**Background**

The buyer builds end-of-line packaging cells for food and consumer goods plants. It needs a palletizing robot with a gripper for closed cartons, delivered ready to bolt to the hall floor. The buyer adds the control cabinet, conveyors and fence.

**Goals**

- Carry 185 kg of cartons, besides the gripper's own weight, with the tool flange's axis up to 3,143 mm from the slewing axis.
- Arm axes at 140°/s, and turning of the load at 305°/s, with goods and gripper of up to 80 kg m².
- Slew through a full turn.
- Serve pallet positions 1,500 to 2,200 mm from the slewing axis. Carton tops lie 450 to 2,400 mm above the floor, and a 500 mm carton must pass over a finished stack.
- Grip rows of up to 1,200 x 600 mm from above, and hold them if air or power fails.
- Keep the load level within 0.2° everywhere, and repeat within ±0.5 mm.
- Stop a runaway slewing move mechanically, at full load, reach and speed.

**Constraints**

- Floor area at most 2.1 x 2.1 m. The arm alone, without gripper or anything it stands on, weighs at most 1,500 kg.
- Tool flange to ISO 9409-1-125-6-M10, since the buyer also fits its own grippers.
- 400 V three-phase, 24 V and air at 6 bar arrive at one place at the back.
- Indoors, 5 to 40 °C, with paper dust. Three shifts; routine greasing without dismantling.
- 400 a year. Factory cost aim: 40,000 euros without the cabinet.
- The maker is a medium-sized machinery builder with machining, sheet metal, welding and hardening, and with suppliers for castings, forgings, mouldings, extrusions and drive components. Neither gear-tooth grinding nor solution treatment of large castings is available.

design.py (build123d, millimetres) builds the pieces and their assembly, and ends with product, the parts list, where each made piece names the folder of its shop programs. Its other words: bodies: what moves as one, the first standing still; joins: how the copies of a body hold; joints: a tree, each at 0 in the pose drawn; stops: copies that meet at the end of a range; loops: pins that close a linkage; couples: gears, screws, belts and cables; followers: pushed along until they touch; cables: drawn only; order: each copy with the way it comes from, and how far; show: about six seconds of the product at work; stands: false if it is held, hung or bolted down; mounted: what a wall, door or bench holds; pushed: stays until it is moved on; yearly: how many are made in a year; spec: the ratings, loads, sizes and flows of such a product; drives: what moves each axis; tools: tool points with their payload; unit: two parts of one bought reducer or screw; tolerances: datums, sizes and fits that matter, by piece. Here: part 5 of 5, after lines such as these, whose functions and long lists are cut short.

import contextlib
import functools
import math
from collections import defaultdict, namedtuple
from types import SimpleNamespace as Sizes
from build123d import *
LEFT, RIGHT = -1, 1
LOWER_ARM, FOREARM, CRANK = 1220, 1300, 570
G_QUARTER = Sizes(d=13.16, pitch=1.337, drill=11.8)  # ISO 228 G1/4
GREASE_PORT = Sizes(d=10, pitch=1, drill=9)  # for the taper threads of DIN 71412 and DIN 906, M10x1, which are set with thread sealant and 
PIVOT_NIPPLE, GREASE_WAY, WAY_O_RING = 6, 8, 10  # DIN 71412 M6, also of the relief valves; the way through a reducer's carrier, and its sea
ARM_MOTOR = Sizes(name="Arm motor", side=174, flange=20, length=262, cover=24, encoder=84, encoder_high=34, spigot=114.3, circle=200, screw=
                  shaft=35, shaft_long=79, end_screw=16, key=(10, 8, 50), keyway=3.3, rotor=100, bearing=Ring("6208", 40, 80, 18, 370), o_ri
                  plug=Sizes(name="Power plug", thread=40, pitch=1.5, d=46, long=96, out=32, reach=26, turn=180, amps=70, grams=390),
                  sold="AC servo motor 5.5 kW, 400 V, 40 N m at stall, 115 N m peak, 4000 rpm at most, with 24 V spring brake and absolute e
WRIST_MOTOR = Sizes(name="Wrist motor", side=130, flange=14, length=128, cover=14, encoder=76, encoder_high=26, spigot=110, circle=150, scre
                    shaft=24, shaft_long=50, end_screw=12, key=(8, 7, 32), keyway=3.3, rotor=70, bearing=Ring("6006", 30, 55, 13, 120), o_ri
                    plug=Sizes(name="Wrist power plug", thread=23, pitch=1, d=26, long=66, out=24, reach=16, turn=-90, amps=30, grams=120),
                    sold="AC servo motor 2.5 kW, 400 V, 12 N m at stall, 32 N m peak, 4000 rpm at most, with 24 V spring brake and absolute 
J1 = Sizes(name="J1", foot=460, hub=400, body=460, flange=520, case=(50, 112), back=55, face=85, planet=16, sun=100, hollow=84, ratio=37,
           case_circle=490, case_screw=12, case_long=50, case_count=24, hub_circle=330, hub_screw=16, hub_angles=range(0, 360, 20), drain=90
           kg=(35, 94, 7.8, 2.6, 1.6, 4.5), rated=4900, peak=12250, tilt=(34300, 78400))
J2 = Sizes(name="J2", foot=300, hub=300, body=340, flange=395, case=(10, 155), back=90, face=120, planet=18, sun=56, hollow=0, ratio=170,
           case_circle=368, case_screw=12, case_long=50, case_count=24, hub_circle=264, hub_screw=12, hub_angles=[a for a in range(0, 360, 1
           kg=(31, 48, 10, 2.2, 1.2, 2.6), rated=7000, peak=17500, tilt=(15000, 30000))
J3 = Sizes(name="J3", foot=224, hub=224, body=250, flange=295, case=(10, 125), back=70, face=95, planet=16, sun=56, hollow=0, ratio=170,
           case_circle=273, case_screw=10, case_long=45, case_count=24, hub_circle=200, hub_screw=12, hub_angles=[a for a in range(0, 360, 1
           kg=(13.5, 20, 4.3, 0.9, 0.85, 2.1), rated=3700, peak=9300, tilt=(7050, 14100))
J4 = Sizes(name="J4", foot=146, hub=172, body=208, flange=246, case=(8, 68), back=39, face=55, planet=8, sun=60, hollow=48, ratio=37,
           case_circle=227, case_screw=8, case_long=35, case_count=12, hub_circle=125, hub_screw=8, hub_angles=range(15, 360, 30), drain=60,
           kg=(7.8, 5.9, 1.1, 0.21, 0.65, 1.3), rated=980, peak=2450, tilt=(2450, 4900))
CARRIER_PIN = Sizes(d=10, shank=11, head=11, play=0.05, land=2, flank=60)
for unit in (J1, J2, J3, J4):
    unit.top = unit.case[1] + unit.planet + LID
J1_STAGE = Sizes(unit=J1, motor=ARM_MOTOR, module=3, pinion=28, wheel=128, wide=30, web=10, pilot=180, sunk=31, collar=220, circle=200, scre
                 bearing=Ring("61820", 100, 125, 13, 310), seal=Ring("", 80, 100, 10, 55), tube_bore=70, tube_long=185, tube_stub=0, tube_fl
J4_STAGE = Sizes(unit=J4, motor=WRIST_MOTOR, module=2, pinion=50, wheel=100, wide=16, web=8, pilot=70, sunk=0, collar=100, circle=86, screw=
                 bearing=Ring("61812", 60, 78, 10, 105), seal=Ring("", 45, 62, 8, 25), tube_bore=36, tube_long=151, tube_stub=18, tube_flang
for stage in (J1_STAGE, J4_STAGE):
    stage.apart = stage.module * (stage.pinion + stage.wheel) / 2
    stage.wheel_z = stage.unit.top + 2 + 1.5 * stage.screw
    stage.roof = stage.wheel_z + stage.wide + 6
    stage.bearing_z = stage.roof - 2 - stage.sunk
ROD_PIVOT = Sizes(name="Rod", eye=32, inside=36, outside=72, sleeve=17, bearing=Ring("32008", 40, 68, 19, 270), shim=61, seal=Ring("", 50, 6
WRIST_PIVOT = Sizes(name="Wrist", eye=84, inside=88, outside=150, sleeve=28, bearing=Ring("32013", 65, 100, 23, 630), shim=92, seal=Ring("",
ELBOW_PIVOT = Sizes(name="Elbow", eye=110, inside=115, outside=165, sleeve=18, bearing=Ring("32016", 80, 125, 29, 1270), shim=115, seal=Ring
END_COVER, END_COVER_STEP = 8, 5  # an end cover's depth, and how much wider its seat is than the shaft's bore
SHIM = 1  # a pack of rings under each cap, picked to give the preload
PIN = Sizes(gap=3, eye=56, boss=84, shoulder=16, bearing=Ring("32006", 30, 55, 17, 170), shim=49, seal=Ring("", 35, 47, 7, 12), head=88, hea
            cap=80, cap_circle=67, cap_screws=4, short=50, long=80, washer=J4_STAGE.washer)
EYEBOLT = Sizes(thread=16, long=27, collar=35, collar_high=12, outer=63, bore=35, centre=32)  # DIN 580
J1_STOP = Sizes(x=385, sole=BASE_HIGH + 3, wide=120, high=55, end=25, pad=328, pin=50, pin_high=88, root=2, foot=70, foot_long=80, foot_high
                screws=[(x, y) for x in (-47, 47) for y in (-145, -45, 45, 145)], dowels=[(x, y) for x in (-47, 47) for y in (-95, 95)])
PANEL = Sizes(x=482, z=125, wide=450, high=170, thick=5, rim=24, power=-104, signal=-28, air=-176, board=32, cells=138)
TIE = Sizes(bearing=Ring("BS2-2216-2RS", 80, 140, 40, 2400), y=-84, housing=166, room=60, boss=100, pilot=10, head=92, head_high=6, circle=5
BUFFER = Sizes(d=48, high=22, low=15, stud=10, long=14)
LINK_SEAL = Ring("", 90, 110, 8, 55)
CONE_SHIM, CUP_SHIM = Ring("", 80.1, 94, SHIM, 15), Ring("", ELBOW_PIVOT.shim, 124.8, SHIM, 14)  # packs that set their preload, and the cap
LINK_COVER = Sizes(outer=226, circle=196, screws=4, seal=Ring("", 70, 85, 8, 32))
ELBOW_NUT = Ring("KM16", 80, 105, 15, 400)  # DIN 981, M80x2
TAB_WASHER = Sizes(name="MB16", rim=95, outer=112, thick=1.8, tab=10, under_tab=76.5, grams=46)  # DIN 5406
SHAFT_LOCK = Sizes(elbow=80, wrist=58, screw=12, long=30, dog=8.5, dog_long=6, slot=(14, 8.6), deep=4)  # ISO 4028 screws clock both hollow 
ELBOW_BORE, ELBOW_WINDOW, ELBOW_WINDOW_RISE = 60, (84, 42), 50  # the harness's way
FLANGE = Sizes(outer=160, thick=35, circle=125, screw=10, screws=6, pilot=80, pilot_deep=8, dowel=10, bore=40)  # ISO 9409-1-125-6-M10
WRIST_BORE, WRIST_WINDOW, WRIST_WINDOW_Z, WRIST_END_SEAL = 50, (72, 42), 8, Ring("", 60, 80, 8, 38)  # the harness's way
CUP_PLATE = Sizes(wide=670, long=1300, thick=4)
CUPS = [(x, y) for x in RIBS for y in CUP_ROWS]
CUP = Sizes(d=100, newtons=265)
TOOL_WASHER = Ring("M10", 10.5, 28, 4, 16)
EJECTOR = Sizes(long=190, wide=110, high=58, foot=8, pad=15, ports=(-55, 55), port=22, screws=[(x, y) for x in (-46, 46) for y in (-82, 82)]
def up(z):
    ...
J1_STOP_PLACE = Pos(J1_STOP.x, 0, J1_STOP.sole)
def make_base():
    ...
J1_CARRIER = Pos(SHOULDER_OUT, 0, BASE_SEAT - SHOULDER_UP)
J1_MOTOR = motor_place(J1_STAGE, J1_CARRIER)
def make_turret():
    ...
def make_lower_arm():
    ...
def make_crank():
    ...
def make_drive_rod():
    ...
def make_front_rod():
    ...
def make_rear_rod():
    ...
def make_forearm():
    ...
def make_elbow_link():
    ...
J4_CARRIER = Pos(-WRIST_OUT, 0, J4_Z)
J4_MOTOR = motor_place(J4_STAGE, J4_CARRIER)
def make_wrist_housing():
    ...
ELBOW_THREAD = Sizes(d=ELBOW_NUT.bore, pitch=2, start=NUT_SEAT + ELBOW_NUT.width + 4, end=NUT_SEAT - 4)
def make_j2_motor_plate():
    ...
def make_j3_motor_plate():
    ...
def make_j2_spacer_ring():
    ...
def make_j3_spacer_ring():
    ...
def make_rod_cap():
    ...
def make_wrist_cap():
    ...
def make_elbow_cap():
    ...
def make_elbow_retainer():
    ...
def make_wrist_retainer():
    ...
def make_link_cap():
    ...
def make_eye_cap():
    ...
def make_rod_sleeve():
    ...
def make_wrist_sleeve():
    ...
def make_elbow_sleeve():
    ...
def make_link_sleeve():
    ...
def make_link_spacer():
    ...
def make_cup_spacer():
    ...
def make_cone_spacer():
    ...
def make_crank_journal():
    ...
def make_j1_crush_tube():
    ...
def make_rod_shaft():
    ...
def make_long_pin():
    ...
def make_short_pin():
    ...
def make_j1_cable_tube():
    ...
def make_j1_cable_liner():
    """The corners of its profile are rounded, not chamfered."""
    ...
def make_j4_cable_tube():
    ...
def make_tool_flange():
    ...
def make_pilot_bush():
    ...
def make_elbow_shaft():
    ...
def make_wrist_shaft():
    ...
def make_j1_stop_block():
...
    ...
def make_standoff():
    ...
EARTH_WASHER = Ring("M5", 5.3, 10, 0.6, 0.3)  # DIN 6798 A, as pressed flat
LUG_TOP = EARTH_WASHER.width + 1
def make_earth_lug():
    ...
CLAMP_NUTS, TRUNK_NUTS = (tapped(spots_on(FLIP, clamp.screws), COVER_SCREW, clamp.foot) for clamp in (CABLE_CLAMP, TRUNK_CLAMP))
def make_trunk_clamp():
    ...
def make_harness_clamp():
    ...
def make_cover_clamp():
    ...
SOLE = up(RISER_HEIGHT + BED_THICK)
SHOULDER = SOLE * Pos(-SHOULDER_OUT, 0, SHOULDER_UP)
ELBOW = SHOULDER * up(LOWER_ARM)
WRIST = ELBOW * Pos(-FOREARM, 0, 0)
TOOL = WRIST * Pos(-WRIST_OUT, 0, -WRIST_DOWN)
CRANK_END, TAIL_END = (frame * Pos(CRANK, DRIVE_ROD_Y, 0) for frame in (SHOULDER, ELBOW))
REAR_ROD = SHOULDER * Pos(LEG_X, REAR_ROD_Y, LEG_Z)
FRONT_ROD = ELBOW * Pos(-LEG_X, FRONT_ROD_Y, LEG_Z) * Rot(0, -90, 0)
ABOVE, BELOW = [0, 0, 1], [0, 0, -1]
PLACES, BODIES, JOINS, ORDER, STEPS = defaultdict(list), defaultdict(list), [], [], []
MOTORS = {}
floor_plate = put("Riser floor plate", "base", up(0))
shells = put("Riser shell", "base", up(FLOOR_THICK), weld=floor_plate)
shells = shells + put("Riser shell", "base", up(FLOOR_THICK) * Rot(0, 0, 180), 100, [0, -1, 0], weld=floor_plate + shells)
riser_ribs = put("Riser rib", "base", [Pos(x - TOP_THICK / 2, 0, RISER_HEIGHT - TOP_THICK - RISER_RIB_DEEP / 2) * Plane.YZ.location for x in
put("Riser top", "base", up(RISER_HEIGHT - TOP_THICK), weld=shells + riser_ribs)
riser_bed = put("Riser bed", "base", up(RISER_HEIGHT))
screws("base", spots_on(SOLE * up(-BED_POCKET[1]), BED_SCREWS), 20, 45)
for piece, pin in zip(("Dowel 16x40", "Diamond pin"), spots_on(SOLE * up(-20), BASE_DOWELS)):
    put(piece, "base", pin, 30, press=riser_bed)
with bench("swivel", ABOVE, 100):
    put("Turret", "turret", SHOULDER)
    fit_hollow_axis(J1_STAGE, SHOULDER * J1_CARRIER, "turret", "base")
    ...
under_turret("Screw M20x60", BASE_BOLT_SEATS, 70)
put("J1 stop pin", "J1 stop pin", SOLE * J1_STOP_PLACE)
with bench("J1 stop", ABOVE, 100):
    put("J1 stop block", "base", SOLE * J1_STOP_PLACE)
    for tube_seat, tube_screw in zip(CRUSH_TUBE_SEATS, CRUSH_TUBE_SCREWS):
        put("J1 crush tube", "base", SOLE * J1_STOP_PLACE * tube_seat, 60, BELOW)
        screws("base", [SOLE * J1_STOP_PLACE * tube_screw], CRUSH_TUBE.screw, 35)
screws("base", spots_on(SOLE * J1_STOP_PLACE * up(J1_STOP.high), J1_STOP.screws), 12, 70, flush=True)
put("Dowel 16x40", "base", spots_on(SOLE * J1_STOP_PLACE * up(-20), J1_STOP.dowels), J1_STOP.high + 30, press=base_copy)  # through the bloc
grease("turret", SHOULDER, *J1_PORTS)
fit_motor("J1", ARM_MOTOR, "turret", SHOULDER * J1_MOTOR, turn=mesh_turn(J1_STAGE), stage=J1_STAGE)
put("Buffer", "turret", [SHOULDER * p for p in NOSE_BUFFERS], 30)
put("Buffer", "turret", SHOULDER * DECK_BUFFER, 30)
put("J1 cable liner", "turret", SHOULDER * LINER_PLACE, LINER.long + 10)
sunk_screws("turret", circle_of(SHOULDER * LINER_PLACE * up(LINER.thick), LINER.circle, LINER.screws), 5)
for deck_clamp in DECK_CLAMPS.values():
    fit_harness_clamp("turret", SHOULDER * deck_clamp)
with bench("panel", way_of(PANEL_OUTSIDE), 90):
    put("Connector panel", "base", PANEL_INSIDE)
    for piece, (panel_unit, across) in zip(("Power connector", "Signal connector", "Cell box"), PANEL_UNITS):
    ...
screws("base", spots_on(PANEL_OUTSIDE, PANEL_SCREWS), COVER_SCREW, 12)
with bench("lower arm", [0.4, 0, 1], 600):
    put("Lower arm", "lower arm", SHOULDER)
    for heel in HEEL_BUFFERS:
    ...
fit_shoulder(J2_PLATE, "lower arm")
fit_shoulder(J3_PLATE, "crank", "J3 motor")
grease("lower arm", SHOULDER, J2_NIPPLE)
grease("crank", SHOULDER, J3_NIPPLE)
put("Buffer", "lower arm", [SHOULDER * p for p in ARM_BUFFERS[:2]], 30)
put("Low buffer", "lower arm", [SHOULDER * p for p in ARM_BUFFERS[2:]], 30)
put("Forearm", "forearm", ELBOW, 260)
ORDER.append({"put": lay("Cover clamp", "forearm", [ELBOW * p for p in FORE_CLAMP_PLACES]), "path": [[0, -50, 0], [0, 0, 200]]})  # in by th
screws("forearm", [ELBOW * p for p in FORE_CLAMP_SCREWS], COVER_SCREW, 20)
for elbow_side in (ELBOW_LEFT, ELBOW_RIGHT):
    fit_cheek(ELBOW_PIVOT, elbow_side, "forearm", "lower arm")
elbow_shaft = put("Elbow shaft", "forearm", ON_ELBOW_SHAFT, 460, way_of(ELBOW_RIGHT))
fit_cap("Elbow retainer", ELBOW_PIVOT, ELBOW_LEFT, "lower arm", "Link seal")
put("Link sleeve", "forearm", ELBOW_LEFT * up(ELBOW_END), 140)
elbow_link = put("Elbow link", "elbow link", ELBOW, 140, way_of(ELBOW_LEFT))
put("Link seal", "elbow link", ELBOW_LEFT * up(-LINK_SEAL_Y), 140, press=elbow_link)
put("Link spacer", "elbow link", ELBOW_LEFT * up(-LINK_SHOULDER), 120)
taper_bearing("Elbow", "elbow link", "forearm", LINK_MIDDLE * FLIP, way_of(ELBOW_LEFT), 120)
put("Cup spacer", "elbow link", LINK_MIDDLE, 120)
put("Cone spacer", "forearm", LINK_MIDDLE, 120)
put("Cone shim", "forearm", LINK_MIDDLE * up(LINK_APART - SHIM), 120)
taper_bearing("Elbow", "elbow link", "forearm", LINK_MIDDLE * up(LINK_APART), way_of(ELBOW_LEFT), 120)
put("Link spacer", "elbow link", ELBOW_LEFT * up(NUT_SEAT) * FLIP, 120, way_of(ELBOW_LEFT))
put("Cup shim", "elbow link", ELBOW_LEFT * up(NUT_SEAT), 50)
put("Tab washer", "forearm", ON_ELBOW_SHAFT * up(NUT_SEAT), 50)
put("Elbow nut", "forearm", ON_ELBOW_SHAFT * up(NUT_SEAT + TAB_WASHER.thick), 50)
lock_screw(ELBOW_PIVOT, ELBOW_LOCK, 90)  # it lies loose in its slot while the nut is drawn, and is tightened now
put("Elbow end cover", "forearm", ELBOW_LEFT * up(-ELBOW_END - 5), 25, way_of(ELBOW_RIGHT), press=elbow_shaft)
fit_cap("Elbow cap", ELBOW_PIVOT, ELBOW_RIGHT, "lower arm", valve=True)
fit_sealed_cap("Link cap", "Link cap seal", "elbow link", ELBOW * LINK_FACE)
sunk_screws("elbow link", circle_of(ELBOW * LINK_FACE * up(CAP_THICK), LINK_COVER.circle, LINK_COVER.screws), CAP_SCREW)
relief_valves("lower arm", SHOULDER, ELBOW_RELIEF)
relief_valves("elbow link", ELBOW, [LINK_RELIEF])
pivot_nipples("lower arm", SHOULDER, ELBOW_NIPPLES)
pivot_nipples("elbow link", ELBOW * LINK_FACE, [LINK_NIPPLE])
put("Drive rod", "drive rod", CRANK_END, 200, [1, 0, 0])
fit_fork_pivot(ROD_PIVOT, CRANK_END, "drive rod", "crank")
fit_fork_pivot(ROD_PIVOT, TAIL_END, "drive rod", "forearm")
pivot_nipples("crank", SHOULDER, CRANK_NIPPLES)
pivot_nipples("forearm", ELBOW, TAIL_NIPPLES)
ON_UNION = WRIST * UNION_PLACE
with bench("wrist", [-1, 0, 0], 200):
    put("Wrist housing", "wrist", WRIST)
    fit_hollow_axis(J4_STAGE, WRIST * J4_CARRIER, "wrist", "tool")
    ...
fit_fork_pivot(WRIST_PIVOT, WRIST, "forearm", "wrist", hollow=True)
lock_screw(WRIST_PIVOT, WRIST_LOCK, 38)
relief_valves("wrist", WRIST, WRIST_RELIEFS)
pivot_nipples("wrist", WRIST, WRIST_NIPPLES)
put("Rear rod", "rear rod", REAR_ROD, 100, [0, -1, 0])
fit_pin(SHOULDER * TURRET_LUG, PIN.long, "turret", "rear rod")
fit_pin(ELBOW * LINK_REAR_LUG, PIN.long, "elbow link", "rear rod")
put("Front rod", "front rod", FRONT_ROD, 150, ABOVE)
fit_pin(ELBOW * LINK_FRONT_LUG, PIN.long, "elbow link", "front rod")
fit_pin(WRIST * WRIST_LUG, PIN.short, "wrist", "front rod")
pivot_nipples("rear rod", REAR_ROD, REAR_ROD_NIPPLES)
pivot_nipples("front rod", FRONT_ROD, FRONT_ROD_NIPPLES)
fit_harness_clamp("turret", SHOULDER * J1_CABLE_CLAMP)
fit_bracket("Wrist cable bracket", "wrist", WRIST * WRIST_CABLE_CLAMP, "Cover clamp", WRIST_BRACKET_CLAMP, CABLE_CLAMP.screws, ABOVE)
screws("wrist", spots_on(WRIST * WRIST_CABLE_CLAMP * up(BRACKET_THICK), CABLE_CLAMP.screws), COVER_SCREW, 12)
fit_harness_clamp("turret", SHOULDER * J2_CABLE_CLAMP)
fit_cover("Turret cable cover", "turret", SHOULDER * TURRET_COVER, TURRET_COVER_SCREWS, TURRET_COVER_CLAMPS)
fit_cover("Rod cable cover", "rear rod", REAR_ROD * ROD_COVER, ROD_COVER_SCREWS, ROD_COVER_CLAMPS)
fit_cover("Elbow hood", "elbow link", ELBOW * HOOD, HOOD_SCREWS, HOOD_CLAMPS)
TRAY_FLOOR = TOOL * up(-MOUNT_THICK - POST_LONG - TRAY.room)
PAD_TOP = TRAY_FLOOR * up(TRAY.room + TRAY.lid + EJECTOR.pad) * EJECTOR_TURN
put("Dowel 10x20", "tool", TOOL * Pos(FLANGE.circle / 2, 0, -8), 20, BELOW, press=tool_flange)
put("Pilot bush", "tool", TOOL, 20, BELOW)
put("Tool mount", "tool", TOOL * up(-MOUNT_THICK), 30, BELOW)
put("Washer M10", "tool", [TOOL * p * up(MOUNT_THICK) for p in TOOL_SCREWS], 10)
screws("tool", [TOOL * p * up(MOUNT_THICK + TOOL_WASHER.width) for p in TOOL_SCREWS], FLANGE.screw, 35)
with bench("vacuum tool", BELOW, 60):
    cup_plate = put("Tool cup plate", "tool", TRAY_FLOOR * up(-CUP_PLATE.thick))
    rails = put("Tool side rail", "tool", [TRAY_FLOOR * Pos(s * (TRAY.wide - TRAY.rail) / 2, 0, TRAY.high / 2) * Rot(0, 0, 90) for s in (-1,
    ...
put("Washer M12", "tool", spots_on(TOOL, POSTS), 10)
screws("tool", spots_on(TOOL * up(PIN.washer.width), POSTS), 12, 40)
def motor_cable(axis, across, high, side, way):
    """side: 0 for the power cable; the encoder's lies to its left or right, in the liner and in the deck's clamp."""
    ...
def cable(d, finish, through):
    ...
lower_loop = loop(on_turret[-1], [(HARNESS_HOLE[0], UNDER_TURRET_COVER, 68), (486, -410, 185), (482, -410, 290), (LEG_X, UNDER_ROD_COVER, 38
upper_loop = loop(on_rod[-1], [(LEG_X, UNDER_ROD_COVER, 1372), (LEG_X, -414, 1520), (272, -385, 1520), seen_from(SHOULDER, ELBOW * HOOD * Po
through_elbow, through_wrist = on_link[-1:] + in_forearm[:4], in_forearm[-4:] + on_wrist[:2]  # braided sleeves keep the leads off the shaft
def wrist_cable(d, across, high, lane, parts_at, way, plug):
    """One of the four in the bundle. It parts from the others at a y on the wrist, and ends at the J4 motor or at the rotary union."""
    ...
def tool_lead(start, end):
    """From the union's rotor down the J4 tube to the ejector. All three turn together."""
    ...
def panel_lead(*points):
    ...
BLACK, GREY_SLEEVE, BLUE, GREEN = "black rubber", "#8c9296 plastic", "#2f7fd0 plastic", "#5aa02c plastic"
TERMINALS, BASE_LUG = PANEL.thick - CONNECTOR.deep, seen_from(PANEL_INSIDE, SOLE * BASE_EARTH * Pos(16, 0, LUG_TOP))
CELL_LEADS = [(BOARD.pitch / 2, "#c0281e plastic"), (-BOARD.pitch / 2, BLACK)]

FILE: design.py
CABLES = [
    cable(16, BLACK, motor_cable("J1", 22, 30, 0, [(650, 175.4, -214), (650, 175.4, -318), (549.6, 230.4, -318)])),
    cable(8, BLACK, motor_cable("J1", -8, 22, 1, [(632, 178.3, -214), (618, 268, -284), (541, 239.5, -284), (541, 239.5, -196), (582, 262, -130)])),
    cable(16, BLACK, motor_cable("J2", 0, -10, 0, [(312, 125, -214), (300, 172, -160), (305, 292, -145), (305, 292, -255), (190, 292, -255), (110, 345, -250)])),
    cable(8, BLACK, motor_cable("J2", 8, -33, 1, [(301.4, 118.4, -214), (284, 168, -150), (286, 292, -140), (286, 292, -241), (190, 292, -241), (150, 345, -225), (50, 425, -165)])),
    cable(16, BLACK, motor_cable("J3", 0, -30, 0, [(374, -182, -214), (374, -216, -187), (358, -304, -182), (288, -304, -255), (190, -304, -255), (110, -345, -250)])),
    cable(8, BLACK, motor_cable("J3", -8, -33, -1, [(361.5, -182, -214), (355, -216, -187), (335, -304, -182), (280, -304, -241), (190, -304, -241), (150, -345, -225), (50, -425, -165)])),
    cable(12, BLACK, wrist_cable(12, PANEL.power + 22, 10, (1, -1), 126, [(-177, 84, 116), (-186, 30, 122), (-232, -15, 135)], MOTORS["J4"].power)),
    cable(8, BLACK, wrist_cable(8, PANEL.signal - 8, 11, (-0.6, -0.7), 131, [(-181, 88, 139), (-215, 60, 154), (-370, 60, 182)], MOTORS["J4"].encoder)),
    cable(8, BLACK, wrist_cable(8, PANEL.signal + 8, -11, (-0.6, 0.7), 130, [(-153, 90, 98)], ON_UNION * UNION_SOCKET * up(SIGNAL_SOCKET.reach))),
    cable(12, BLUE, wrist_cable(12, *AIR_INLET, (1, 1), 128, [], ON_UNION * UNION_AIR * up(FITTING_HIGH))),
    cable(8, BLACK, tool_lead(ON_UNION * UNION_LEAD, PAD_TOP * EJECTOR_SOCKET * up(SIGNAL_SOCKET.reach))),
    cable(12, BLUE, tool_lead(ON_UNION * UNION_OUTLET * up(FITTING_HIGH), PAD_TOP * EJECTOR_AIR * up(FITTING_HIGH))),
    cable(31, GREY_SLEEVE, through_elbow),
    cable(31, GREY_SLEEVE, through_wrist),
    cable(36, GREY_SLEEVE, lower_loop),
    cable(36, GREY_SLEEVE, upper_loop),
    *[cable(2, colour, panel_lead((PANEL.cells - 38, v, -42), (PANEL.board + BOARD.plug, v, -42), (PANEL.board + BOARD.plug, v, -12))) for v, colour in CELL_LEADS],
    *[cable(2, colour, panel_lead((PANEL.board - BOARD.plug, v, -12), (PANEL.board - BOARD.plug, v, -45), (PANEL.signal + 12, v, -45), (PANEL.signal + 12, v, TERMINALS))) for v, colour in CELL_LEADS],
    cable(5, GREEN, panel_lead((EARTH_SCREW[0] + 16, EARTH_SCREW[1], -LUG_TOP), (EARTH_SCREW[0] + 16, EARTH_SCREW[1], -42), (PANEL.power - 20, EARTH_SCREW[1], -42), (PANEL.power - 20, EARTH_SCREW[1], TERMINALS))),
    cable(5, GREEN, panel_lead(BASE_LUG, (BASE_LUG[0], 35, BASE_LUG[2]), (PANEL.power - 20, 35, BASE_LUG[2]), (PANEL.power - 20, 35, TERMINALS))),
]


# ================================================================ parts list
YELLOW, RED, DARK, GREY, PALE = "#f0e40c paint", "#c8200f paint", "#2a2727 paint", "#6f7072 paint", "#d2d2bd paint"
SUNK_LONG = {5: 16, 6: 20}
MADE = {
    ("mild steel S235", GREY): ["Riser floor plate", "Riser shell", "Riser rib", "Riser top", "Riser bed"],
    ("cast iron", DARK): ["Base"],
    ("cast iron", RED): ["J2 spacer ring", "J3 spacer ring"],
    ("ductile iron", YELLOW): ["Turret", "Lower arm", "Crank", "Drive rod", "J2 motor plate", "J3 motor plate"],
    ("aluminium A356", YELLOW): ["Forearm", "Elbow link", "Rear rod", "Front rod", "Wrist housing"],  # the shop can't treat them to T6, so they are sized for the metal as cast
    ("aluminium 6061-T6", YELLOW): ["Link cap"],
    ("steel C45", YELLOW): ["Rod cap", "Wrist cap", "Elbow cap", "Elbow retainer", "Wrist retainer", "Eye cap"],
    ("alloy steel 42CrMo4", YELLOW): ["Long pin", "Short pin"],
    ("steel C45", "blackened steel"): ["Tool flange", "Pilot bush", "Link spacer", "Cup spacer", "Cone spacer", "J1 cable tube", "J4 cable tube", "J1 stop block"],
    ("alloy steel 42CrMo4", "blackened steel"): ["Rod shaft", "Wrist shaft", "Elbow shaft", "Rod sleeve", "Wrist sleeve", "Elbow sleeve", "Link sleeve", "J1 stop pin", "Crank journal"],
    ("mild steel S235", "blackened steel"): ["J1 crush tube"],
    ("acetal (POM)", "black plastic"): ["J1 cable liner"],
    ("case-hardening steel 16MnCr5", "phosphated steel"): ["J1 pinion", "J4 pinion", "J1 centre gear", "J4 centre gear"],
    ("steel DC01", YELLOW): ["Turret cable cover", "Rod cable cover", "Elbow hood", "Wrist cable bracket"],
    ("steel DC01", DARK): ["Base cable bracket"],
    ("mild steel S235", DARK): ["Connector panel"],
    ("aluminium 6061-T6", PALE): ["Tool mount", "Tool post", "Tool brace", "Tool lid", "Tool cup plate", "Tool side rail", "Tool end rail", "Tool rib", "Tool bearer", "Ejector pad"],
    ("FR4", "green"): ["Backup board"],
}
PIECES = {name: {"folder": name.lower().replace(" ", "_"), "material": material, "finish": finish} for (material, finish), names in MADE.items() for name in names}


def bought(name, sold, material, finish, grams, threads=()):
    PIECES[name] = {"bought": sold, "material": material, "finish": finish, "grams": round(grams, 1), **({"threads": threads} if threads else {})}


def on_axis(d, start, end, male=True, pitch=None):
    return [thread(d, (0, 0, start), (0, 0, end), male, pitch)]


def sized(ring):
    return f"{ring.bore} x {ring.outer} x {ring.width}"


for piece in PLACES:
    kind, _, size = piece.rpartition(" ")
    if kind in ("Screw", "Sunk screw"):
        PIECES[piece] = {"bought": f"ISO4762 {size}" if kind == "Screw" else f"ISO10642 {size}x{SUNK_LONG[int(size[1:])]}", "finish": "blackened steel"}
    elif kind == "Bolt":
        PIECES[piece] = {"bought": f"ISO4017 {size}", "finish": "blackened steel"}
    elif kind in ("Dowel", "O ring"):
        PIECES[piece] = {"bought": f"ISO2338 {size}" if kind == "Dowel" else f"ORING {size}x{CORD}"}

for unit, stage, colour in ((J1, J1_STAGE, RED), (J2, None, "blackened steel"), (J3, None, "blackened steel"), (J4, J4_STAGE, "blackened steel")):
    sold = (f"{'hollow ' * bool(stage)}cycloidal reducer {unit.ratio}:1, {unit.rated} N m, {unit.peak} N m peak, with its lip seal and angular-contact main bearings "
            f"for a tilting moment of {unit.tilt[0]} N m, {unit.tilt[1]} N m momentary")
    for kg, (part, finish, holes) in zip(unit.kg, (("case", colour, []), ("carrier", "blackened steel", carrier_holes(unit, stage)), ("disc", "ground steel", []),
                                                   ("crankshaft", "bright steel", []), ("main bearing", "ground steel", []), ("input gear", "ground steel", collar_holes(stage) if stage else []))):
        bought(f"{unit.name} reducer {part}", sold, "bearing steel 100Cr6", finish, 1000 * kg, threads_of(holes))

for motor, colour in ((ARM_MOTOR, RED), (WRIST_MOTOR, YELLOW)):
    for part, material, finish, share, threads in (
            ("housing", "aluminium", YELLOW, 0.16, socket_thread(power_socket(motor), motor.plug.thread, POWER_THREAD, motor.plug.pitch)),
            ("stator", "electrical steel and copper", "copper", 0.38, []),
            ("rotor", "steel", "bright steel", 0.3, threads_of(shaft_end_hole(motor))), ("brake", "steel", "zinc steel", 0.1, []), ("bearing", "bearing steel 100Cr6", "ground steel", 0.01, []),
            ("cover", "aluminium", colour, 0.03, []), ("encoder", "aluminium", colour, 0.01, socket_thread(encoder_socket(motor)))):
        bought(f"{motor.name} {part}", motor.sold, material, finish, 1000 * motor.kg * share, threads)
    bought(f"{motor.name} key", "parallel key DIN6885 A {} x {} x {}, steel C45".format(*motor.key), "steel C45", "bright steel", math.prod(motor.key) * 0.0075)
    bought(motor.plug.name, f"keyed straight plug M{motor.plug.thread} for motor and brake, 630 V {motor.plug.amps} A", "zinc", DARK, motor.plug.grams,
           on_axis(motor.plug.thread, 1, POWER_THREAD, False, motor.plug.pitch))
PIECES["J3 motor cover"] = {**PIECES["Arm motor cover"], "finish": YELLOW}
PIECES["J3 motor encoder"] = {**PIECES["Arm motor encoder"], "finish": DARK}

for name, pivot in (("Rod", ROD_PIVOT), ("Wrist", WRIST_PIVOT), ("Elbow", ELBOW_PIVOT), ("Pin", PIN)):
    ring = pivot.bearing
    bought(f"{name} shim", f"bearing shim rings, {pivot.shim} x {ring.outer - 0.2:g} x {SHIM}, in steps of 0.025", "steel", "bright steel", (ring.outer ** 2 - pivot.shim ** 2) * SHIM * 0.0062)
    for part, share in (("cup", 0.35), ("cone", 0.65)):
        bought(f"{name} bearing {part}", f"taper roller bearing {ring.name}, {sized(ring)}", "bearing steel 100Cr6", "ground steel", ring.grams * share)
for stage in (J1_STAGE, J4_STAGE):
    for part in ("outer", "inner"):
        bought(f"{stage.unit.name} gear bearing {part} ring", f"ball bearing {stage.bearing.name}, {sized(stage.bearing)}", "bearing steel 100Cr6", "ground steel", stage.bearing.grams / 2)
for part in ("outer", "inner"):
    bought(f"Crank bearing {part} ring", f"sealed spherical roller bearing {TIE.bearing.name}, {sized(TIE.bearing)}, clearance C2, greased for life", "bearing steel 100Cr6", "ground steel", TIE.bearing.grams / 2)
for ring in (J1_STAGE.washer, J4_STAGE.washer, TOOL_WASHER):
    bought(f"Washer {ring.name}", f"hardened heavy washer DIN 6340 for {ring.name}, {ring.outer} x {ring.width}", "steel", "zinc steel", ring.grams)
for name, ring in (("Rod", ROD_PIVOT.seal), ("Wrist", WRIST_PIVOT.seal), ("Elbow", ELBOW_PIVOT.seal), ("Pin", PIN.seal), ("Link", LINK_SEAL), ("Link cap", LINK_COVER.seal),
                   ("Wrist end", WRIST_END_SEAL), ("J1 tube", J1_STAGE.seal), ("J4 tube", J4_STAGE.seal)):
    bought(f"{name} seal", f"rotary shaft seal {sized(ring)}, type A, nbr", "rubber NBR", BLACK, ring.grams)
for name, bore, grams in (("Elbow", ELBOW_BORE, 32), ("Wrist", WRIST_BORE, 24)):
    bought(f"{name} end cover", f"end cover seal {bore + END_COVER_STEP} x {END_COVER}, nbr on a steel cup", "rubber NBR", BLACK, grams)

CUP_SOLD = f"carton suction cup with bellows, {CUP.d} across, on a G1/4 stem that shuts when the cup is not covered, {CUP.newtons} N at 0.6 bar"
bought("Cup stem", CUP_SOLD, "brass", "nickel", 27.6, on_axis(G_QUARTER.d, 0, 9.5, pitch=G_QUARTER.pitch))
bought("Suction cup", CUP_SOLD, "silicone rubber", "#3d9a5c plastic", 50)
bought("Ejector", "twin multistage vacuum ejector, 2 x 600 l/min, each half with a normally open 24 V supply valve, a non-return valve that keeps the vacuum without air, "
       "a normally closed blow-off valve, a filter and a vacuum switch", "aluminium", "aluminium", 1800, threads_of(EJECTOR_INLET) + socket_thread(EJECTOR_SOCKET))
UNION_SOLD = "rotary union with slip ring, one air way G1/4 for 10 bar and 8 rings of 2 A, with tether and M12 lead"

bought("Rotary union rotor", UNION_SOLD, "aluminium", DARK, 260, threads_of(UNION_PORTS[1:]))
bought("Rotary union stator", UNION_SOLD, "aluminium", DARK, 340, threads_of(UNION_PORTS[:1]) + socket_thread(UNION_SOCKET))
bought("Air fitting", "push-in fitting G1/4 for 12 mm tube, 10 bar", "brass", "nickel", 30, on_axis(G_QUARTER.d, 0, -7, pitch=G_QUARTER.pitch))
bought("Air inlet", "push-in bulkhead union M20x1.5 for 12 mm tube, 10 bar", "brass", "nickel", 65, on_axis(20, 0, -24, pitch=1.5))
bought("Air inlet nut", "nut of the bulkhead union, M20x1.5", "brass", "nickel", 10, on_axis(20, 0, 6, False, 1.5))
bought("Elbow nut", "slotted shaft nut KM16, DIN 981, M80x2", "steel", "bright steel", ELBOW_NUT.grams, on_axis(ELBOW_THREAD.d, 0, ELBOW_NUT.width, False, ELBOW_THREAD.pitch))
bought("Tab washer", f"tab washer {TAB_WASHER.name}, DIN 5406", "steel", "bright steel", TAB_WASHER.grams)
for name in ("Elbow", "Wrist"):
    bought(f"{name} lock screw", f"hexagon socket set screw with dog point, ISO 4028, M{SHAFT_LOCK.screw} x {SHAFT_LOCK.long}", "steel", "blackened steel", 20,
           on_axis(SHAFT_LOCK.screw, 0, SHAFT_LOCK.long - SHAFT_LOCK.dog_long))
for name, ring in (("Cone shim", CONE_SHIM), ("Cup shim", CUP_SHIM)):
    bought(name, f"bearing shim rings, {sized(ring)}, in steps of 0.025", "steel", "bright steel", ring.grams)
bought("Diamond pin", "hardened diamond locating pin 16 x 40", "steel", "ground steel", 58)
bought("Diamond pin 10x22", f"hardened diamond locating pin 10 x 22, shank s6, head {CARRIER_PIN.d - CARRIER_PIN.play:g} over lands of {CARRIER_PIN.land}", "steel", "ground steel", 10.8)
bought("Eyebolt", f"lifting eyebolt DIN 580 M{EYEBOLT.thread}, 700 kg", "steel", "zinc steel", 280, on_axis(EYEBOLT.thread, 0, -EYEBOLT.long))
bought("Pivot nipple", "grease nipple M6x1, DIN 71412 A, straight", "zinc steel", "zinc steel", 3.5, on_axis(PIVOT_NIPPLE, 0, -5.5))
bought("Relief valve", "grease relief valve M6x1, taper thread, opens at 0.35 bar", "zinc steel", "zinc steel", 2.5, on_axis(PIVOT_NIPPLE, 0, -5.5))
for name, high, grams in (("Buffer", BUFFER.high, 85), ("Low buffer", BUFFER.low, 70)):
    bought(name, f"rubber buffer {BUFFER.d} x {high} with an M{BUFFER.stud} stud", "rubber", BLACK, grams, on_axis(BUFFER.stud, 0, -BUFFER.long))
bought("Grease nipple", "grease nipple M10x1, DIN 71412 A, straight", "zinc steel", "zinc steel", 6.1, on_axis(GREASE_PORT.d, 0, -5.5, pitch=GREASE_PORT.pitch))
bought("Drain plug", "taper screw plug DIN 906 M10x1, steel, hexagon socket 5, precoated with thread sealant", "mild steel S235", "zinc steel", 3.7, on_axis(GREASE_PORT.d, 0, -8, pitch=GREASE_PORT.pitch))
bought("Signal plug", "keyed plug M12, 8 pins, 30 V 2 A", "brass", "black plastic", 20, on_axis(SIGNAL_SOCKET.d, 1, SIGNAL_SOCKET.long, False, 1))
bought("Power connector", "keyed modular bulkhead connector 32 B, 12 contacts 690 V 70 A, 8 of 16 A, and earth, with cable grip frame", "aluminium", GREY, 760)
bought("Signal connector", "keyed bulkhead connector 16 B, 72 contacts of 10 A, with cable grip frame", "aluminium", GREY, 290)
bought("Cell box", "panel battery holder for 4 D cells in series, 6 V", "ABS", "black plastic", 120, threads_of(CELL_LID_HOLE))
bought("Cell box lid", "contact lid of the panel battery holder", "ABS", "black plastic", 25)
bought("Cell", "alkaline cell D (LR20), 1.5 V", "steel", "nickel", 140)
bought("Standoff", "hexagon standoff M3 x 10, female-female, 5.5 across flats, brass", "brass", "brass", 1.6, on_axis(3, 0, BOARD.standoff, False))
bought("Earth lug", "ring terminal M5 for a 6 mm2 earth wire", "copper", "tin", 1.4)
bought("Earth washer", "serrated lock washer DIN 6798 A for M5", "spring steel", "zinc steel", EARTH_WASHER.grams)
bought("Harness clamp", "split cable clamp with rubber insert for bundles to 30 mm, two holes for M6", "PA6", "black plastic", 26)
bought("Trunk clamp", "split cable clamp with rubber insert for bundles to 60 mm, two M6 nuts", "PA6", "black plastic", 70, threads_of(TRUNK_NUTS))
bought("Cover clamp", "split cable clamp with rubber insert for bundles to 30 mm, two M6 nuts", "PA6", "black plastic", 30, threads_of(CLAMP_NUTS))


def copies(name, piece):
    return [place * piece for place in PLACES[name]]


if __name__ == "__main__":
    assembly = Compound(children=[
        *copies("Riser floor plate", make_riser_floor_plate()),  # Riser floor plate
        *copies("Riser shell", make_riser_shell()),  # Riser shell
        *copies("Riser rib", make_riser_rib()),  # Riser rib
        *copies("Riser top", make_riser_top()),  # Riser top
        *copies("Riser bed", make_riser_bed()),  # Riser bed
        *copies("Screw M20x45", make_cap_screw(20, 45)),  # Screw M20x45
        *copies("Dowel 16x40", make_dowel(16, 40)),  # Dowel 16x40
        *copies("Diamond pin", make_diamond_pin()),  # Diamond pin
        *copies("Diamond pin 10x22", make_carrier_pin()),  # Diamond pin 10x22
        *copies("Turret", make_turret()),  # Turret
        *copies("J1 gear bearing outer ring", make_ball_ring(J1_STAGE.bearing, inner=False)),  # J1 gear bearing outer ring
        *copies("J1 gear bearing inner ring", make_ball_ring(J1_STAGE.bearing, inner=True)),  # J1 gear bearing inner ring
        *copies("J1 reducer input gear", make_reducer_input(J1, J1_STAGE)),  # J1 reducer input gear
        *copies("J1 reducer case", make_reducer_case(J1)),  # J1 reducer case
        *copies("J1 reducer carrier", make_reducer_carrier(J1, J1_STAGE)),  # J1 reducer carrier
        *copies("J1 reducer main bearing", make_reducer_bearing(J1)),  # J1 reducer main bearing
        *copies("J1 reducer disc", make_reducer_disc(J1)),  # J1 reducer disc
        *copies("J1 reducer crankshaft", make_reducer_crankshaft(J1)),  # J1 reducer crankshaft
        *copies("O ring 455", make_o_ring(455, CORD)),  # O ring 455
        *copies("O ring 86", make_o_ring(86, CORD)),  # O ring 86
        *copies("O ring 10", make_o_ring(WAY_O_RING, CORD)),  # O ring 10
        *copies("J1 centre gear", make_j1_centre_gear()),  # J1 centre gear
        *copies("Screw M8x20", make_cap_screw(8, 20)),  # Screw M8x20
        *copies("J1 cable tube", make_j1_cable_tube()),  # J1 cable tube
        *copies("J1 cable liner", make_j1_cable_liner()),  # J1 cable liner
        *copies("Sunk screw M5", make_sunk_screw(5, SUNK_LONG[5])),  # Sunk screw M5
        *copies("Screw M12x50", make_cap_screw(12, 50)),  # Screw M12x50
        *copies("Screw M12x55", make_cap_screw(12, 55)),  # Screw M12x55
        *copies("J1 tube seal", make_shaft_seal(J1_STAGE.seal)),  # J1 tube seal
        *copies("Base", make_base()),  # Base
        *copies("Base cable bracket", make_base_cable_bracket()),  # Base cable bracket
        *copies("Trunk clamp", make_trunk_clamp()),  # Trunk clamp
        *copies("Screw M16x60", make_cap_screw(16, 60)),  # Screw M16x60
        *copies("Earth lug", make_earth_lug()),  # Earth lug
        *copies("Earth washer", make_washer(EARTH_WASHER)),  # Earth washer
        *copies("Screw M5x10", make_cap_screw(5, 10)),  # Screw M5x10
        *copies("Screw M5x8", make_cap_screw(5, 8)),  # Screw M5x8
        *copies("Screw M20x60", make_cap_screw(20, 60)),  # Screw M20x60
        *copies("Eyebolt", make_eyebolt()),  # Eyebolt
        *copies("J1 stop pin", make_j1_stop_pin()),  # J1 stop pin
        *copies("J1 stop block", make_j1_stop_block()),  # J1 stop block
        *copies("J1 crush tube", make_j1_crush_tube()),  # J1 crush tube
        *copies("Screw M12x70", make_cap_screw(12, 70)),  # Screw M12x70
        *copies("Grease nipple", make_grease_nipple(GREASE_PORT.d)),  # Grease nipple
        *copies("Pivot nipple", make_grease_nipple(PIVOT_NIPPLE)),  # Pivot nipple
        *copies("Relief valve", make_relief_valve()),  # Relief valve
        *copies("Drain plug", make_drain_plug()),  # Drain plug
        *copies("Arm motor housing", make_motor_housing(ARM_MOTOR)),  # Arm motor housing
        *copies("Arm motor rotor", make_motor_rotor(ARM_MOTOR)),  # Arm motor rotor
        *copies("Arm motor stator", make_motor_stator(ARM_MOTOR)),  # Arm motor stator
        *copies("Arm motor brake", make_motor_brake(ARM_MOTOR)),  # Arm motor brake
        *copies("Arm motor bearing", make_washer(ARM_MOTOR.bearing)),  # Arm motor bearing
        *copies("Arm motor cover", make_motor_cover(ARM_MOTOR)),  # Arm motor cover
        *copies("Arm motor encoder", make_motor_encoder(ARM_MOTOR)),  # Arm motor encoder
        *copies("Arm motor key", make_key(ARM_MOTOR)),  # Arm motor key
        *copies("O ring 130", make_o_ring(130, CORD)),  # O ring 130
        *copies("J1 pinion", make_j1_pinion()),  # J1 pinion
        *copies("Washer M16", make_washer(J1_STAGE.washer)),  # Washer M16
        *copies("Screw M16x35", make_cap_screw(16, 35)),  # Screw M16x35
        *copies("Screw M12x40", make_cap_screw(12, 40)),  # Screw M12x40
        *copies("Power plug", make_power_plug(ARM_MOTOR.plug)),  # Power plug
        *copies("Wrist power plug", make_power_plug(WRIST_MOTOR.plug)),  # Wrist power plug
        *copies("Signal plug", make_signal_plug()),  # Signal plug
        *copies("Buffer", make_buffer(BUFFER.high)),  # Buffer
        *copies("Connector panel", make_connector_panel()),  # Connector panel
        *copies("Power connector", make_connector(POWER_CONNECTOR)),  # Power connector
        *copies("Screw M4x8", make_cap_screw(4, 8)),  # Screw M4x8
        *copies("Signal connector", make_connector(CONNECTOR)),  # Signal connector
        *copies("Cell box", make_cell_box()),  # Cell box
        *copies("Cell", make_cell()),  # Cell
        *copies("Cell box lid", make_cell_lid()),  # Cell box lid
        *copies("Air inlet", make_air_inlet()),  # Air inlet
        *copies("Air inlet nut", make_air_inlet_nut()),  # Air inlet nut
        *copies("Standoff", make_standoff()),  # Standoff
        *copies("Screw M3x10", make_cap_screw(3, 10)),  # Screw M3x10
        *copies("Backup board", make_backup_board()),  # Backup board
        *copies("Screw M3x6", make_cap_screw(3, 6)),  # Screw M3x6
        *copies("Screw M6x12", make_cap_screw(6, 12)),  # Screw M6x12
        *copies("Lower arm", make_lower_arm()),  # Lower arm
        *copies("J2 reducer case", make_reducer_case(J2)),  # J2 reducer case
        *copies("J2 reducer carrier", make_reducer_carrier(J2)),  # J2 reducer carrier
        *copies("J2 reducer main bearing", make_reducer_bearing(J2)),  # J2 reducer main bearing
        *copies("J2 reducer disc", make_reducer_disc(J2)),  # J2 reducer disc
        *copies("J2 reducer crankshaft", make_reducer_crankshaft(J2)),  # J2 reducer crankshaft
        *copies("O ring 335", make_o_ring(335, CORD)),  # O ring 335
        *copies("J2 spacer ring", make_j2_spacer_ring()),  # J2 spacer ring
        *copies("J2 motor plate", make_j2_motor_plate()),  # J2 motor plate
        *copies("Screw M12x45", make_cap_screw(12, 45)),  # Screw M12x45
        *copies("Screw M12x35", make_cap_screw(12, 35)),  # Screw M12x35
        *copies("J2 reducer input gear", make_reducer_input(J2)),  # J2 reducer input gear
        *copies("Screw M16x100", make_cap_screw(16, 100)),  # Screw M16x100
        *copies("Crank", make_crank()),  # Crank
        *copies("Crank journal", make_crank_journal()),  # Crank journal
        *copies("Crank bearing inner ring", make_ball_ring(TIE.bearing, inner=True)),  # Crank bearing inner ring
        *copies("Crank bearing outer ring", make_ball_ring(TIE.bearing, inner=False)),  # Crank bearing outer ring
        *copies("Screw M10x70", make_cap_screw(10, 70)),  # Screw M10x70
        *copies("J3 reducer case", make_reducer_case(J3)),  # J3 reducer case
        *copies("J3 reducer carrier", make_reducer_carrier(J3)),  # J3 reducer carrier
        *copies("J3 reducer main bearing", make_reducer_bearing(J3)),  # J3 reducer main bearing
        *copies("J3 reducer disc", make_reducer_disc(J3)),  # J3 reducer disc
        *copies("J3 reducer crankshaft", make_reducer_crankshaft(J3)),  # J3 reducer crankshaft
        *copies("O ring 245", make_o_ring(245, CORD)),  # O ring 245
        *copies("Screw M10x45", make_cap_screw(10, 45)),  # Screw M10x45
        *copies("J3 spacer ring", make_j3_spacer_ring()),  # J3 spacer ring
        *copies("J3 motor plate", make_j3_motor_plate()),  # J3 motor plate
        *copies("J3 motor cover", make_motor_cover(ARM_MOTOR)),  # J3 motor cover
        *copies("J3 motor encoder", make_motor_encoder(ARM_MOTOR)),  # J3 motor encoder
        *copies("J3 reducer input gear", make_reducer_input(J3)),  # J3 reducer input gear
        *copies("Low buffer", make_buffer(BUFFER.low)),  # Low buffer
        *copies("Forearm", make_forearm()),  # Forearm
        *copies("Elbow sleeve", make_elbow_sleeve()),  # Elbow sleeve
        *copies("Elbow seal", make_shaft_seal(ELBOW_PIVOT.seal)),  # Elbow seal
        *copies("Elbow bearing cup", make_bearing_cup(ELBOW_PIVOT.bearing)),  # Elbow bearing cup
        *copies("Elbow bearing cone", make_bearing_cone(ELBOW_PIVOT.bearing)),  # Elbow bearing cone
        *copies("Elbow shaft", make_elbow_shaft()),  # Elbow shaft
        *copies("Elbow lock screw", make_lock_screw()),  # Elbow lock screw
        *copies("Elbow shim", make_shim(ELBOW_PIVOT)),  # Elbow shim
        *copies("Elbow retainer", make_elbow_retainer()),  # Elbow retainer
        *copies("Sunk screw M6", make_sunk_screw(6, SUNK_LONG[6])),  # Sunk screw M6
        *copies("Link sleeve", make_link_sleeve()),  # Link sleeve
        *copies("Elbow link", make_elbow_link()),  # Elbow link
        *copies("Link seal", make_shaft_seal(LINK_SEAL)),  # Link seal
        *copies("Link spacer", make_link_spacer()),  # Link spacer
        *copies("Cup spacer", make_cup_spacer()),  # Cup spacer
        *copies("Cone spacer", make_cone_spacer()),  # Cone spacer
        *copies("Cone shim", make_washer(CONE_SHIM)),  # Cone shim
        *copies("Cup shim", make_washer(CUP_SHIM)),  # Cup shim
        *copies("Tab washer", make_tab_washer()),  # Tab washer
        *copies("Elbow nut", make_elbow_nut()),  # Elbow nut
        *copies("Elbow end cover", make_end_cover(ELBOW_BORE)),  # Elbow end cover
        *copies("Elbow cap", make_elbow_cap()),  # Elbow cap
        *copies("Link cap", make_link_cap()),  # Link cap
        *copies("Link cap seal", make_shaft_seal(LINK_COVER.seal)),  # Link cap seal
        *copies("Drive rod", make_drive_rod()),  # Drive rod
        *copies("Rod shaft", make_rod_shaft()),  # Rod shaft
        *copies("Rod sleeve", make_rod_sleeve()),  # Rod sleeve
        *copies("Rod seal", make_shaft_seal(ROD_PIVOT.seal)),  # Rod seal
        *copies("Rod bearing cup", make_bearing_cup(ROD_PIVOT.bearing)),  # Rod bearing cup
        *copies("Rod bearing cone", make_bearing_cone(ROD_PIVOT.bearing)),  # Rod bearing cone
        *copies("Rod shim", make_shim(ROD_PIVOT)),  # Rod shim
        *copies("Rod cap", make_rod_cap()),  # Rod cap
        *copies("Wrist housing", make_wrist_housing()),  # Wrist housing
        *copies("J4 gear bearing outer ring", make_ball_ring(J4_STAGE.bearing, inner=False)),  # J4 gear bearing outer ring
        *copies("J4 gear bearing inner ring", make_ball_ring(J4_STAGE.bearing, inner=True)),  # J4 gear bearing inner ring
        *copies("J4 reducer input gear", make_reducer_input(J4, J4_STAGE)),  # J4 reducer input gear
        *copies("J4 reducer case", make_reducer_case(J4)),  # J4 reducer case
        *copies("J4 reducer carrier", make_reducer_carrier(J4, J4_STAGE)),  # J4 reducer carrier
        *copies("J4 reducer main bearing", make_reducer_bearing(J4)),  # J4 reducer main bearing
        *copies("J4 reducer disc", make_reducer_disc(J4)),  # J4 reducer disc
        *copies("J4 reducer crankshaft", make_reducer_crankshaft(J4)),  # J4 reducer crankshaft
        *copies("O ring 203", make_o_ring(203, CORD)),  # O ring 203
        *copies("O ring 50", make_o_ring(50, CORD)),  # O ring 50
        *copies("J4 centre gear", make_j4_centre_gear()),  # J4 centre gear
        *copies("Screw M6x16", make_cap_screw(6, 16)),  # Screw M6x16
        *copies("J4 cable tube", make_j4_cable_tube()),  # J4 cable tube
        *copies("Screw M8x30", make_cap_screw(8, 30)),  # Screw M8x30
        *copies("Screw M8x35", make_cap_screw(8, 35)),  # Screw M8x35
        *copies("J4 tube seal", make_shaft_seal(J4_STAGE.seal)),  # J4 tube seal
        *copies("Tool flange", make_tool_flange()),  # Tool flange
        *copies("Screw M8x40", make_cap_screw(8, 40)),  # Screw M8x40
        *copies("Rotary union rotor", make_union_rotor()),  # Rotary union rotor
        *copies("Rotary union stator", make_union_stator()),  # Rotary union stator
        *copies("Wrist motor housing", make_motor_housing(WRIST_MOTOR)),  # Wrist motor housing
        *copies("Wrist motor rotor", make_motor_rotor(WRIST_MOTOR)),  # Wrist motor rotor
        *copies("Wrist motor stator", make_motor_stator(WRIST_MOTOR)),  # Wrist motor stator
        *copies("Wrist motor brake", make_motor_brake(WRIST_MOTOR)),  # Wrist motor brake
        *copies("Wrist motor bearing", make_washer(WRIST_MOTOR.bearing)),  # Wrist motor bearing
        *copies("Wrist motor cover", make_motor_cover(WRIST_MOTOR)),  # Wrist motor cover
        *copies("Wrist motor encoder", make_motor_encoder(WRIST_MOTOR)),  # Wrist motor encoder
        *copies("Wrist motor key", make_key(WRIST_MOTOR)),  # Wrist motor key
        *copies("O ring 116", make_o_ring(116, CORD)),  # O ring 116
        *copies("J4 pinion", make_j4_pinion()),  # J4 pinion
        *copies("Washer M12", make_washer(PIN.washer)),  # Washer M12
        *copies("Wrist shaft", make_wrist_shaft()),  # Wrist shaft
        *copies("Wrist lock screw", make_lock_screw()),  # Wrist lock screw
        *copies("Wrist end cover", make_end_cover(WRIST_BORE)),  # Wrist end cover
        *copies("Wrist sleeve", make_wrist_sleeve()),  # Wrist sleeve
        *copies("Wrist seal", make_shaft_seal(WRIST_PIVOT.seal)),  # Wrist seal
        *copies("Wrist bearing cup", make_bearing_cup(WRIST_PIVOT.bearing)),  # Wrist bearing cup
        *copies("Wrist bearing cone", make_bearing_cone(WRIST_PIVOT.bearing)),  # Wrist bearing cone
        *copies("Wrist shim", make_shim(WRIST_PIVOT)),  # Wrist shim
        *copies("Wrist cap", make_wrist_cap()),  # Wrist cap
        *copies("Wrist retainer", make_wrist_retainer()),  # Wrist retainer
        *copies("Wrist end seal", make_shaft_seal(WRIST_END_SEAL)),  # Wrist end seal
        *copies("Rear rod", make_rear_rod()),  # Rear rod
        *copies("Long pin", make_long_pin()),  # Long pin
        *copies("Pin seal", make_shaft_seal(PIN.seal)),  # Pin seal
        *copies("Pin bearing cup", make_bearing_cup(PIN.bearing)),  # Pin bearing cup
        *copies("Pin bearing cone", make_bearing_cone(PIN.bearing)),  # Pin bearing cone
        *copies("Bolt M12x25", make_hexagon_bolt(12, 25, 18, 7.5)),  # Bolt M12x25
        *copies("Pin shim", make_shim(PIN)),  # Pin shim
        *copies("Eye cap", make_eye_cap()),  # Eye cap
        *copies("Front rod", make_front_rod()),  # Front rod
        *copies("Short pin", make_short_pin()),  # Short pin
        *copies("Harness clamp", make_harness_clamp()),  # Harness clamp
        *copies("Wrist cable bracket", make_wrist_cable_bracket()),  # Wrist cable bracket
        *copies("Screw M6x20", make_cap_screw(6, 20)),  # Screw M6x20

        *copies("Turret cable cover", make_turret_cable_cover()),  # Turret cable cover
        *copies("Cover clamp", make_cover_clamp()),  # Cover clamp
        *copies("Rod cable cover", make_rod_cable_cover()),  # Rod cable cover
        *copies("Elbow hood", make_elbow_hood()),  # Elbow hood
        *copies("Dowel 10x20", make_dowel(10, 20)),  # Dowel 10x20
        *copies("Pilot bush", make_pilot_bush()),  # Pilot bush
        *copies("Tool mount", make_tool_mount()),  # Tool mount
        *copies("Washer M10", make_washer(TOOL_WASHER)),  # Washer M10
        *copies("Screw M10x35", make_cap_screw(10, 35)),  # Screw M10x35
        *copies("Tool cup plate", make_tool_cup_plate()),  # Tool cup plate
        *copies("Tool side rail", make_tool_side_rail()),  # Tool side rail
        *copies("Tool end rail", make_tool_end_rail()),  # Tool end rail
        *copies("Tool rib", make_tool_rib()),  # Tool rib
        *copies("Tool bearer", make_tool_bearer()),  # Tool bearer
        *copies("Tool post", make_tool_post()),  # Tool post
        *copies("Tool lid", make_tool_lid()),  # Tool lid
        *copies("Ejector pad", make_ejector_pad()),  # Ejector pad
        *copies("Tool brace", make_tool_brace()),  # Tool brace
        *copies("O ring 30", make_o_ring(30, CORD)),  # O ring 30
        *copies("Ejector", make_ejector()),  # Ejector
        *copies("Air fitting", make_air_fitting()),  # Air fitting
        *copies("Cup stem", make_cup_stem()),  # Cup stem
        *copies("Suction cup", make_suction_cup()),  # Suction cup
    ])


def hinge(name, on, moves, place, axis=(0, 1, 0), **more):
    return {"name": name, "type": "hinge", "on": on, "moves": moves, "at": list(place.position), "axis": list(axis), **more}


def drive(axis, rated, peak, speed):
    return {"joint": axis, "by": MOTORS[axis].by, "rated": rated, "peak": peak, "speed": speed, "brake": True}


def move(seconds, *angles):
    return {"move": dict(zip(("J1", "J2", "J3", "J4"), angles)), "seconds": seconds}


ARM_KG, TOOL_KG, RISER_KG = 1330, 35, 1360

product = {
    "name": "Four-axis carton palletizing robot, 185 kg, with vacuum tool and riser",
    "yearly": 400,
    "pieces": PIECES,
    "bodies": dict(BODIES),
    "joins": JOINS,  # pressed seals, end covers and dowels are drawn without their oversize, and welds without their beads
    "tolerances": {"together": [["Base", "J1 stop block"]]},  # their four dowel holes are reamed with the block screwed on, and the two are marked as a pair
    "joints": [
        hinge("J1", "base", "turret", SHOULDER * J1_CARRIER * up(J1.face), ABOVE, range=[-180, 180]),
        # The controller also keeps the angle between the arms, 90 + J2 + J3, within 21 to 165. Buffers stand just beyond that, and beyond both ends of J2 and J3.
        hinge("J2", "turret", "lower arm", SHOULDER, (0, -1, 0), range=[-44, 100], after={"J3": -25}),
        hinge("J3", "turret", "crank", SHOULDER, range=[-126, 10], after={"J2": 62}),
        hinge("elbow", "lower arm", "forearm", ELBOW),
        hinge("crank pivot", "crank", "drive rod", CRANK_END),
        hinge("link pivot", "forearm", "elbow link", ELBOW),
        hinge("rear rod pivot", "turret", "rear rod", REAR_ROD),
        hinge("front rod pivot", "elbow link", "front rod", FRONT_ROD),
        hinge("wrist pivot", "forearm", "wrist", WRIST),
        hinge("J4", "wrist", "tool", WRIST * J4_CARRIER, ABOVE, range=[-360, 360]),
        hinge("J1 centre gear", "turret", "J1 centre gear", SHOULDER * J1_CARRIER, ABOVE),
        hinge("J1 rotor", "turret", "J1 rotor", SHOULDER * J1_MOTOR, ABOVE),
        hinge("J2 rotor", "turret", "J2 rotor", SHOULDER, (0, -1, 0)),
        hinge("J3 rotor", "turret", "J3 rotor", SHOULDER),
        hinge("J4 centre gear", "wrist", "J4 centre gear", WRIST * J4_CARRIER, ABOVE),
        hinge("J4 rotor", "wrist", "J4 rotor", WRIST * J4_MOTOR, ABOVE),
        {"name": "J1 stop pin", "type": "slide", "on": "base", "moves": "J1 stop pin", "at": list((SOLE * J1_STOP_PLACE).position), "axis": [0, 1, 0], "range": [-J1_STOP.travel, J1_STOP.travel]},
    ],
    "stops": [{"joint": "J1 stop pin", "at": side * J1_STOP.travel, "between": ["J1 stop pin-1", f"J1 crush tube-{k}"]} for k, side in enumerate((LEFT, RIGHT), 1)],
    "followers": [{"joint": "J1 stop pin", "between": ["J1 stop pin-1", "Turret-1"], "pushed": True}],
    "loops": [{"between": pair, "at": list(place.position), "axis": [0, 1, 0]} for pair, place in (
        (["drive rod", "forearm"], TAIL_END), (["rear rod", "elbow link"], REAR_ROD * up(LOWER_ARM)), (["front rod", "wrist"], FRONT_ROD * up(FOREARM)))],
    "couples": [
        {"follows": "J1 centre gear", "drive": "J1", "ratio": -J1.ratio, "between": ["J1 reducer input gear-1", "J1 reducer case-1"], "unit": True},
        {"follows": "J1 rotor", "drive": "J1 centre gear", "ratio": -J1_STAGE.wheel / J1_STAGE.pinion, "between": ["J1 pinion-1", "J1 centre gear-1"]},
        {"follows": "J2 rotor", "drive": "J2", "ratio": -J2.ratio, "between": ["J2 reducer input gear-1", "J2 reducer case-1"], "unit": True},
        {"follows": "J3 rotor", "drive": "J3", "ratio": -J3.ratio, "between": ["J3 reducer input gear-1", "J3 reducer case-1"], "unit": True},
        {"follows": "J4 centre gear", "drive": "J4", "ratio": J4.ratio, "between": ["J4 reducer input gear-1", "J4 reducer carrier-1"], "unit": True},
        {"follows": "J4 rotor", "drive": "J4 centre gear", "ratio": -J4_STAGE.wheel / J4_STAGE.pinion, "between": ["J4 pinion-1", "J4 centre gear-1"]},
    ],
    # Each rating is the smaller of the reducer's own and the motor's torque times the ratio, at an efficiency of 0.85. Rated is what a joint holds for good;
    # the top speed is reached for a fraction of a second in a move, within the motor's short-time range.
    "drives": [drive("J1", J1.rated, J1.peak, 140), drive("J2", 5780, 16600, 140), drive("J3", J3.rated, J3.peak, 140), drive("J4", 750, 2000, 305)],
    "tools": [{"on": "Tool flange-1", "at": list(TOOL.position), "payload_kg": 185}],
    # The leads are robot cables for 360 degrees of twist a metre. J1 twists them by 180 over the 0.75 m between the trunk clamp and the deck's clamps;
    # elbow and wrist by 68 either way over 0.9 m and more between their clamps. Their slack is not drawn
    "cables": CABLES,
    "order": ORDER,
    "show": [move(1.1, 20, 42, -54, 0), move(0.9, 20, 12, -14, 0), move(1.4, -100, 18, -8, 180), move(0.8, -100, 48, -32, 180), move(0.8, -100, 10, 0, 180),
             move(1.3, 20, 74, -72, 0), move(1.1, 0, 0, 0, 0)],
    "stands": False,
    "mounted": ["Riser floor plate-1"],  # by twelve M20 anchors; they, and the cell's fence that guards the arm, are left out
    "spec": {"grams": 1000 * (ARM_KG + TOOL_KG + RISER_KG), "mates": [["Tool flange-1", f"PCD {FLANGE.circle}"]],
             "flows": [{"of": "air", "bar": 0.6, "bore": 5, "in": list((TRAY_FLOOR * Pos(*CUPS[8], -CUP_PLATE.thick - 12)).position),
                        "out": list((PAD_TOP * Pos(0, -EJECTOR.long / 2, 36)).position)}]},
}
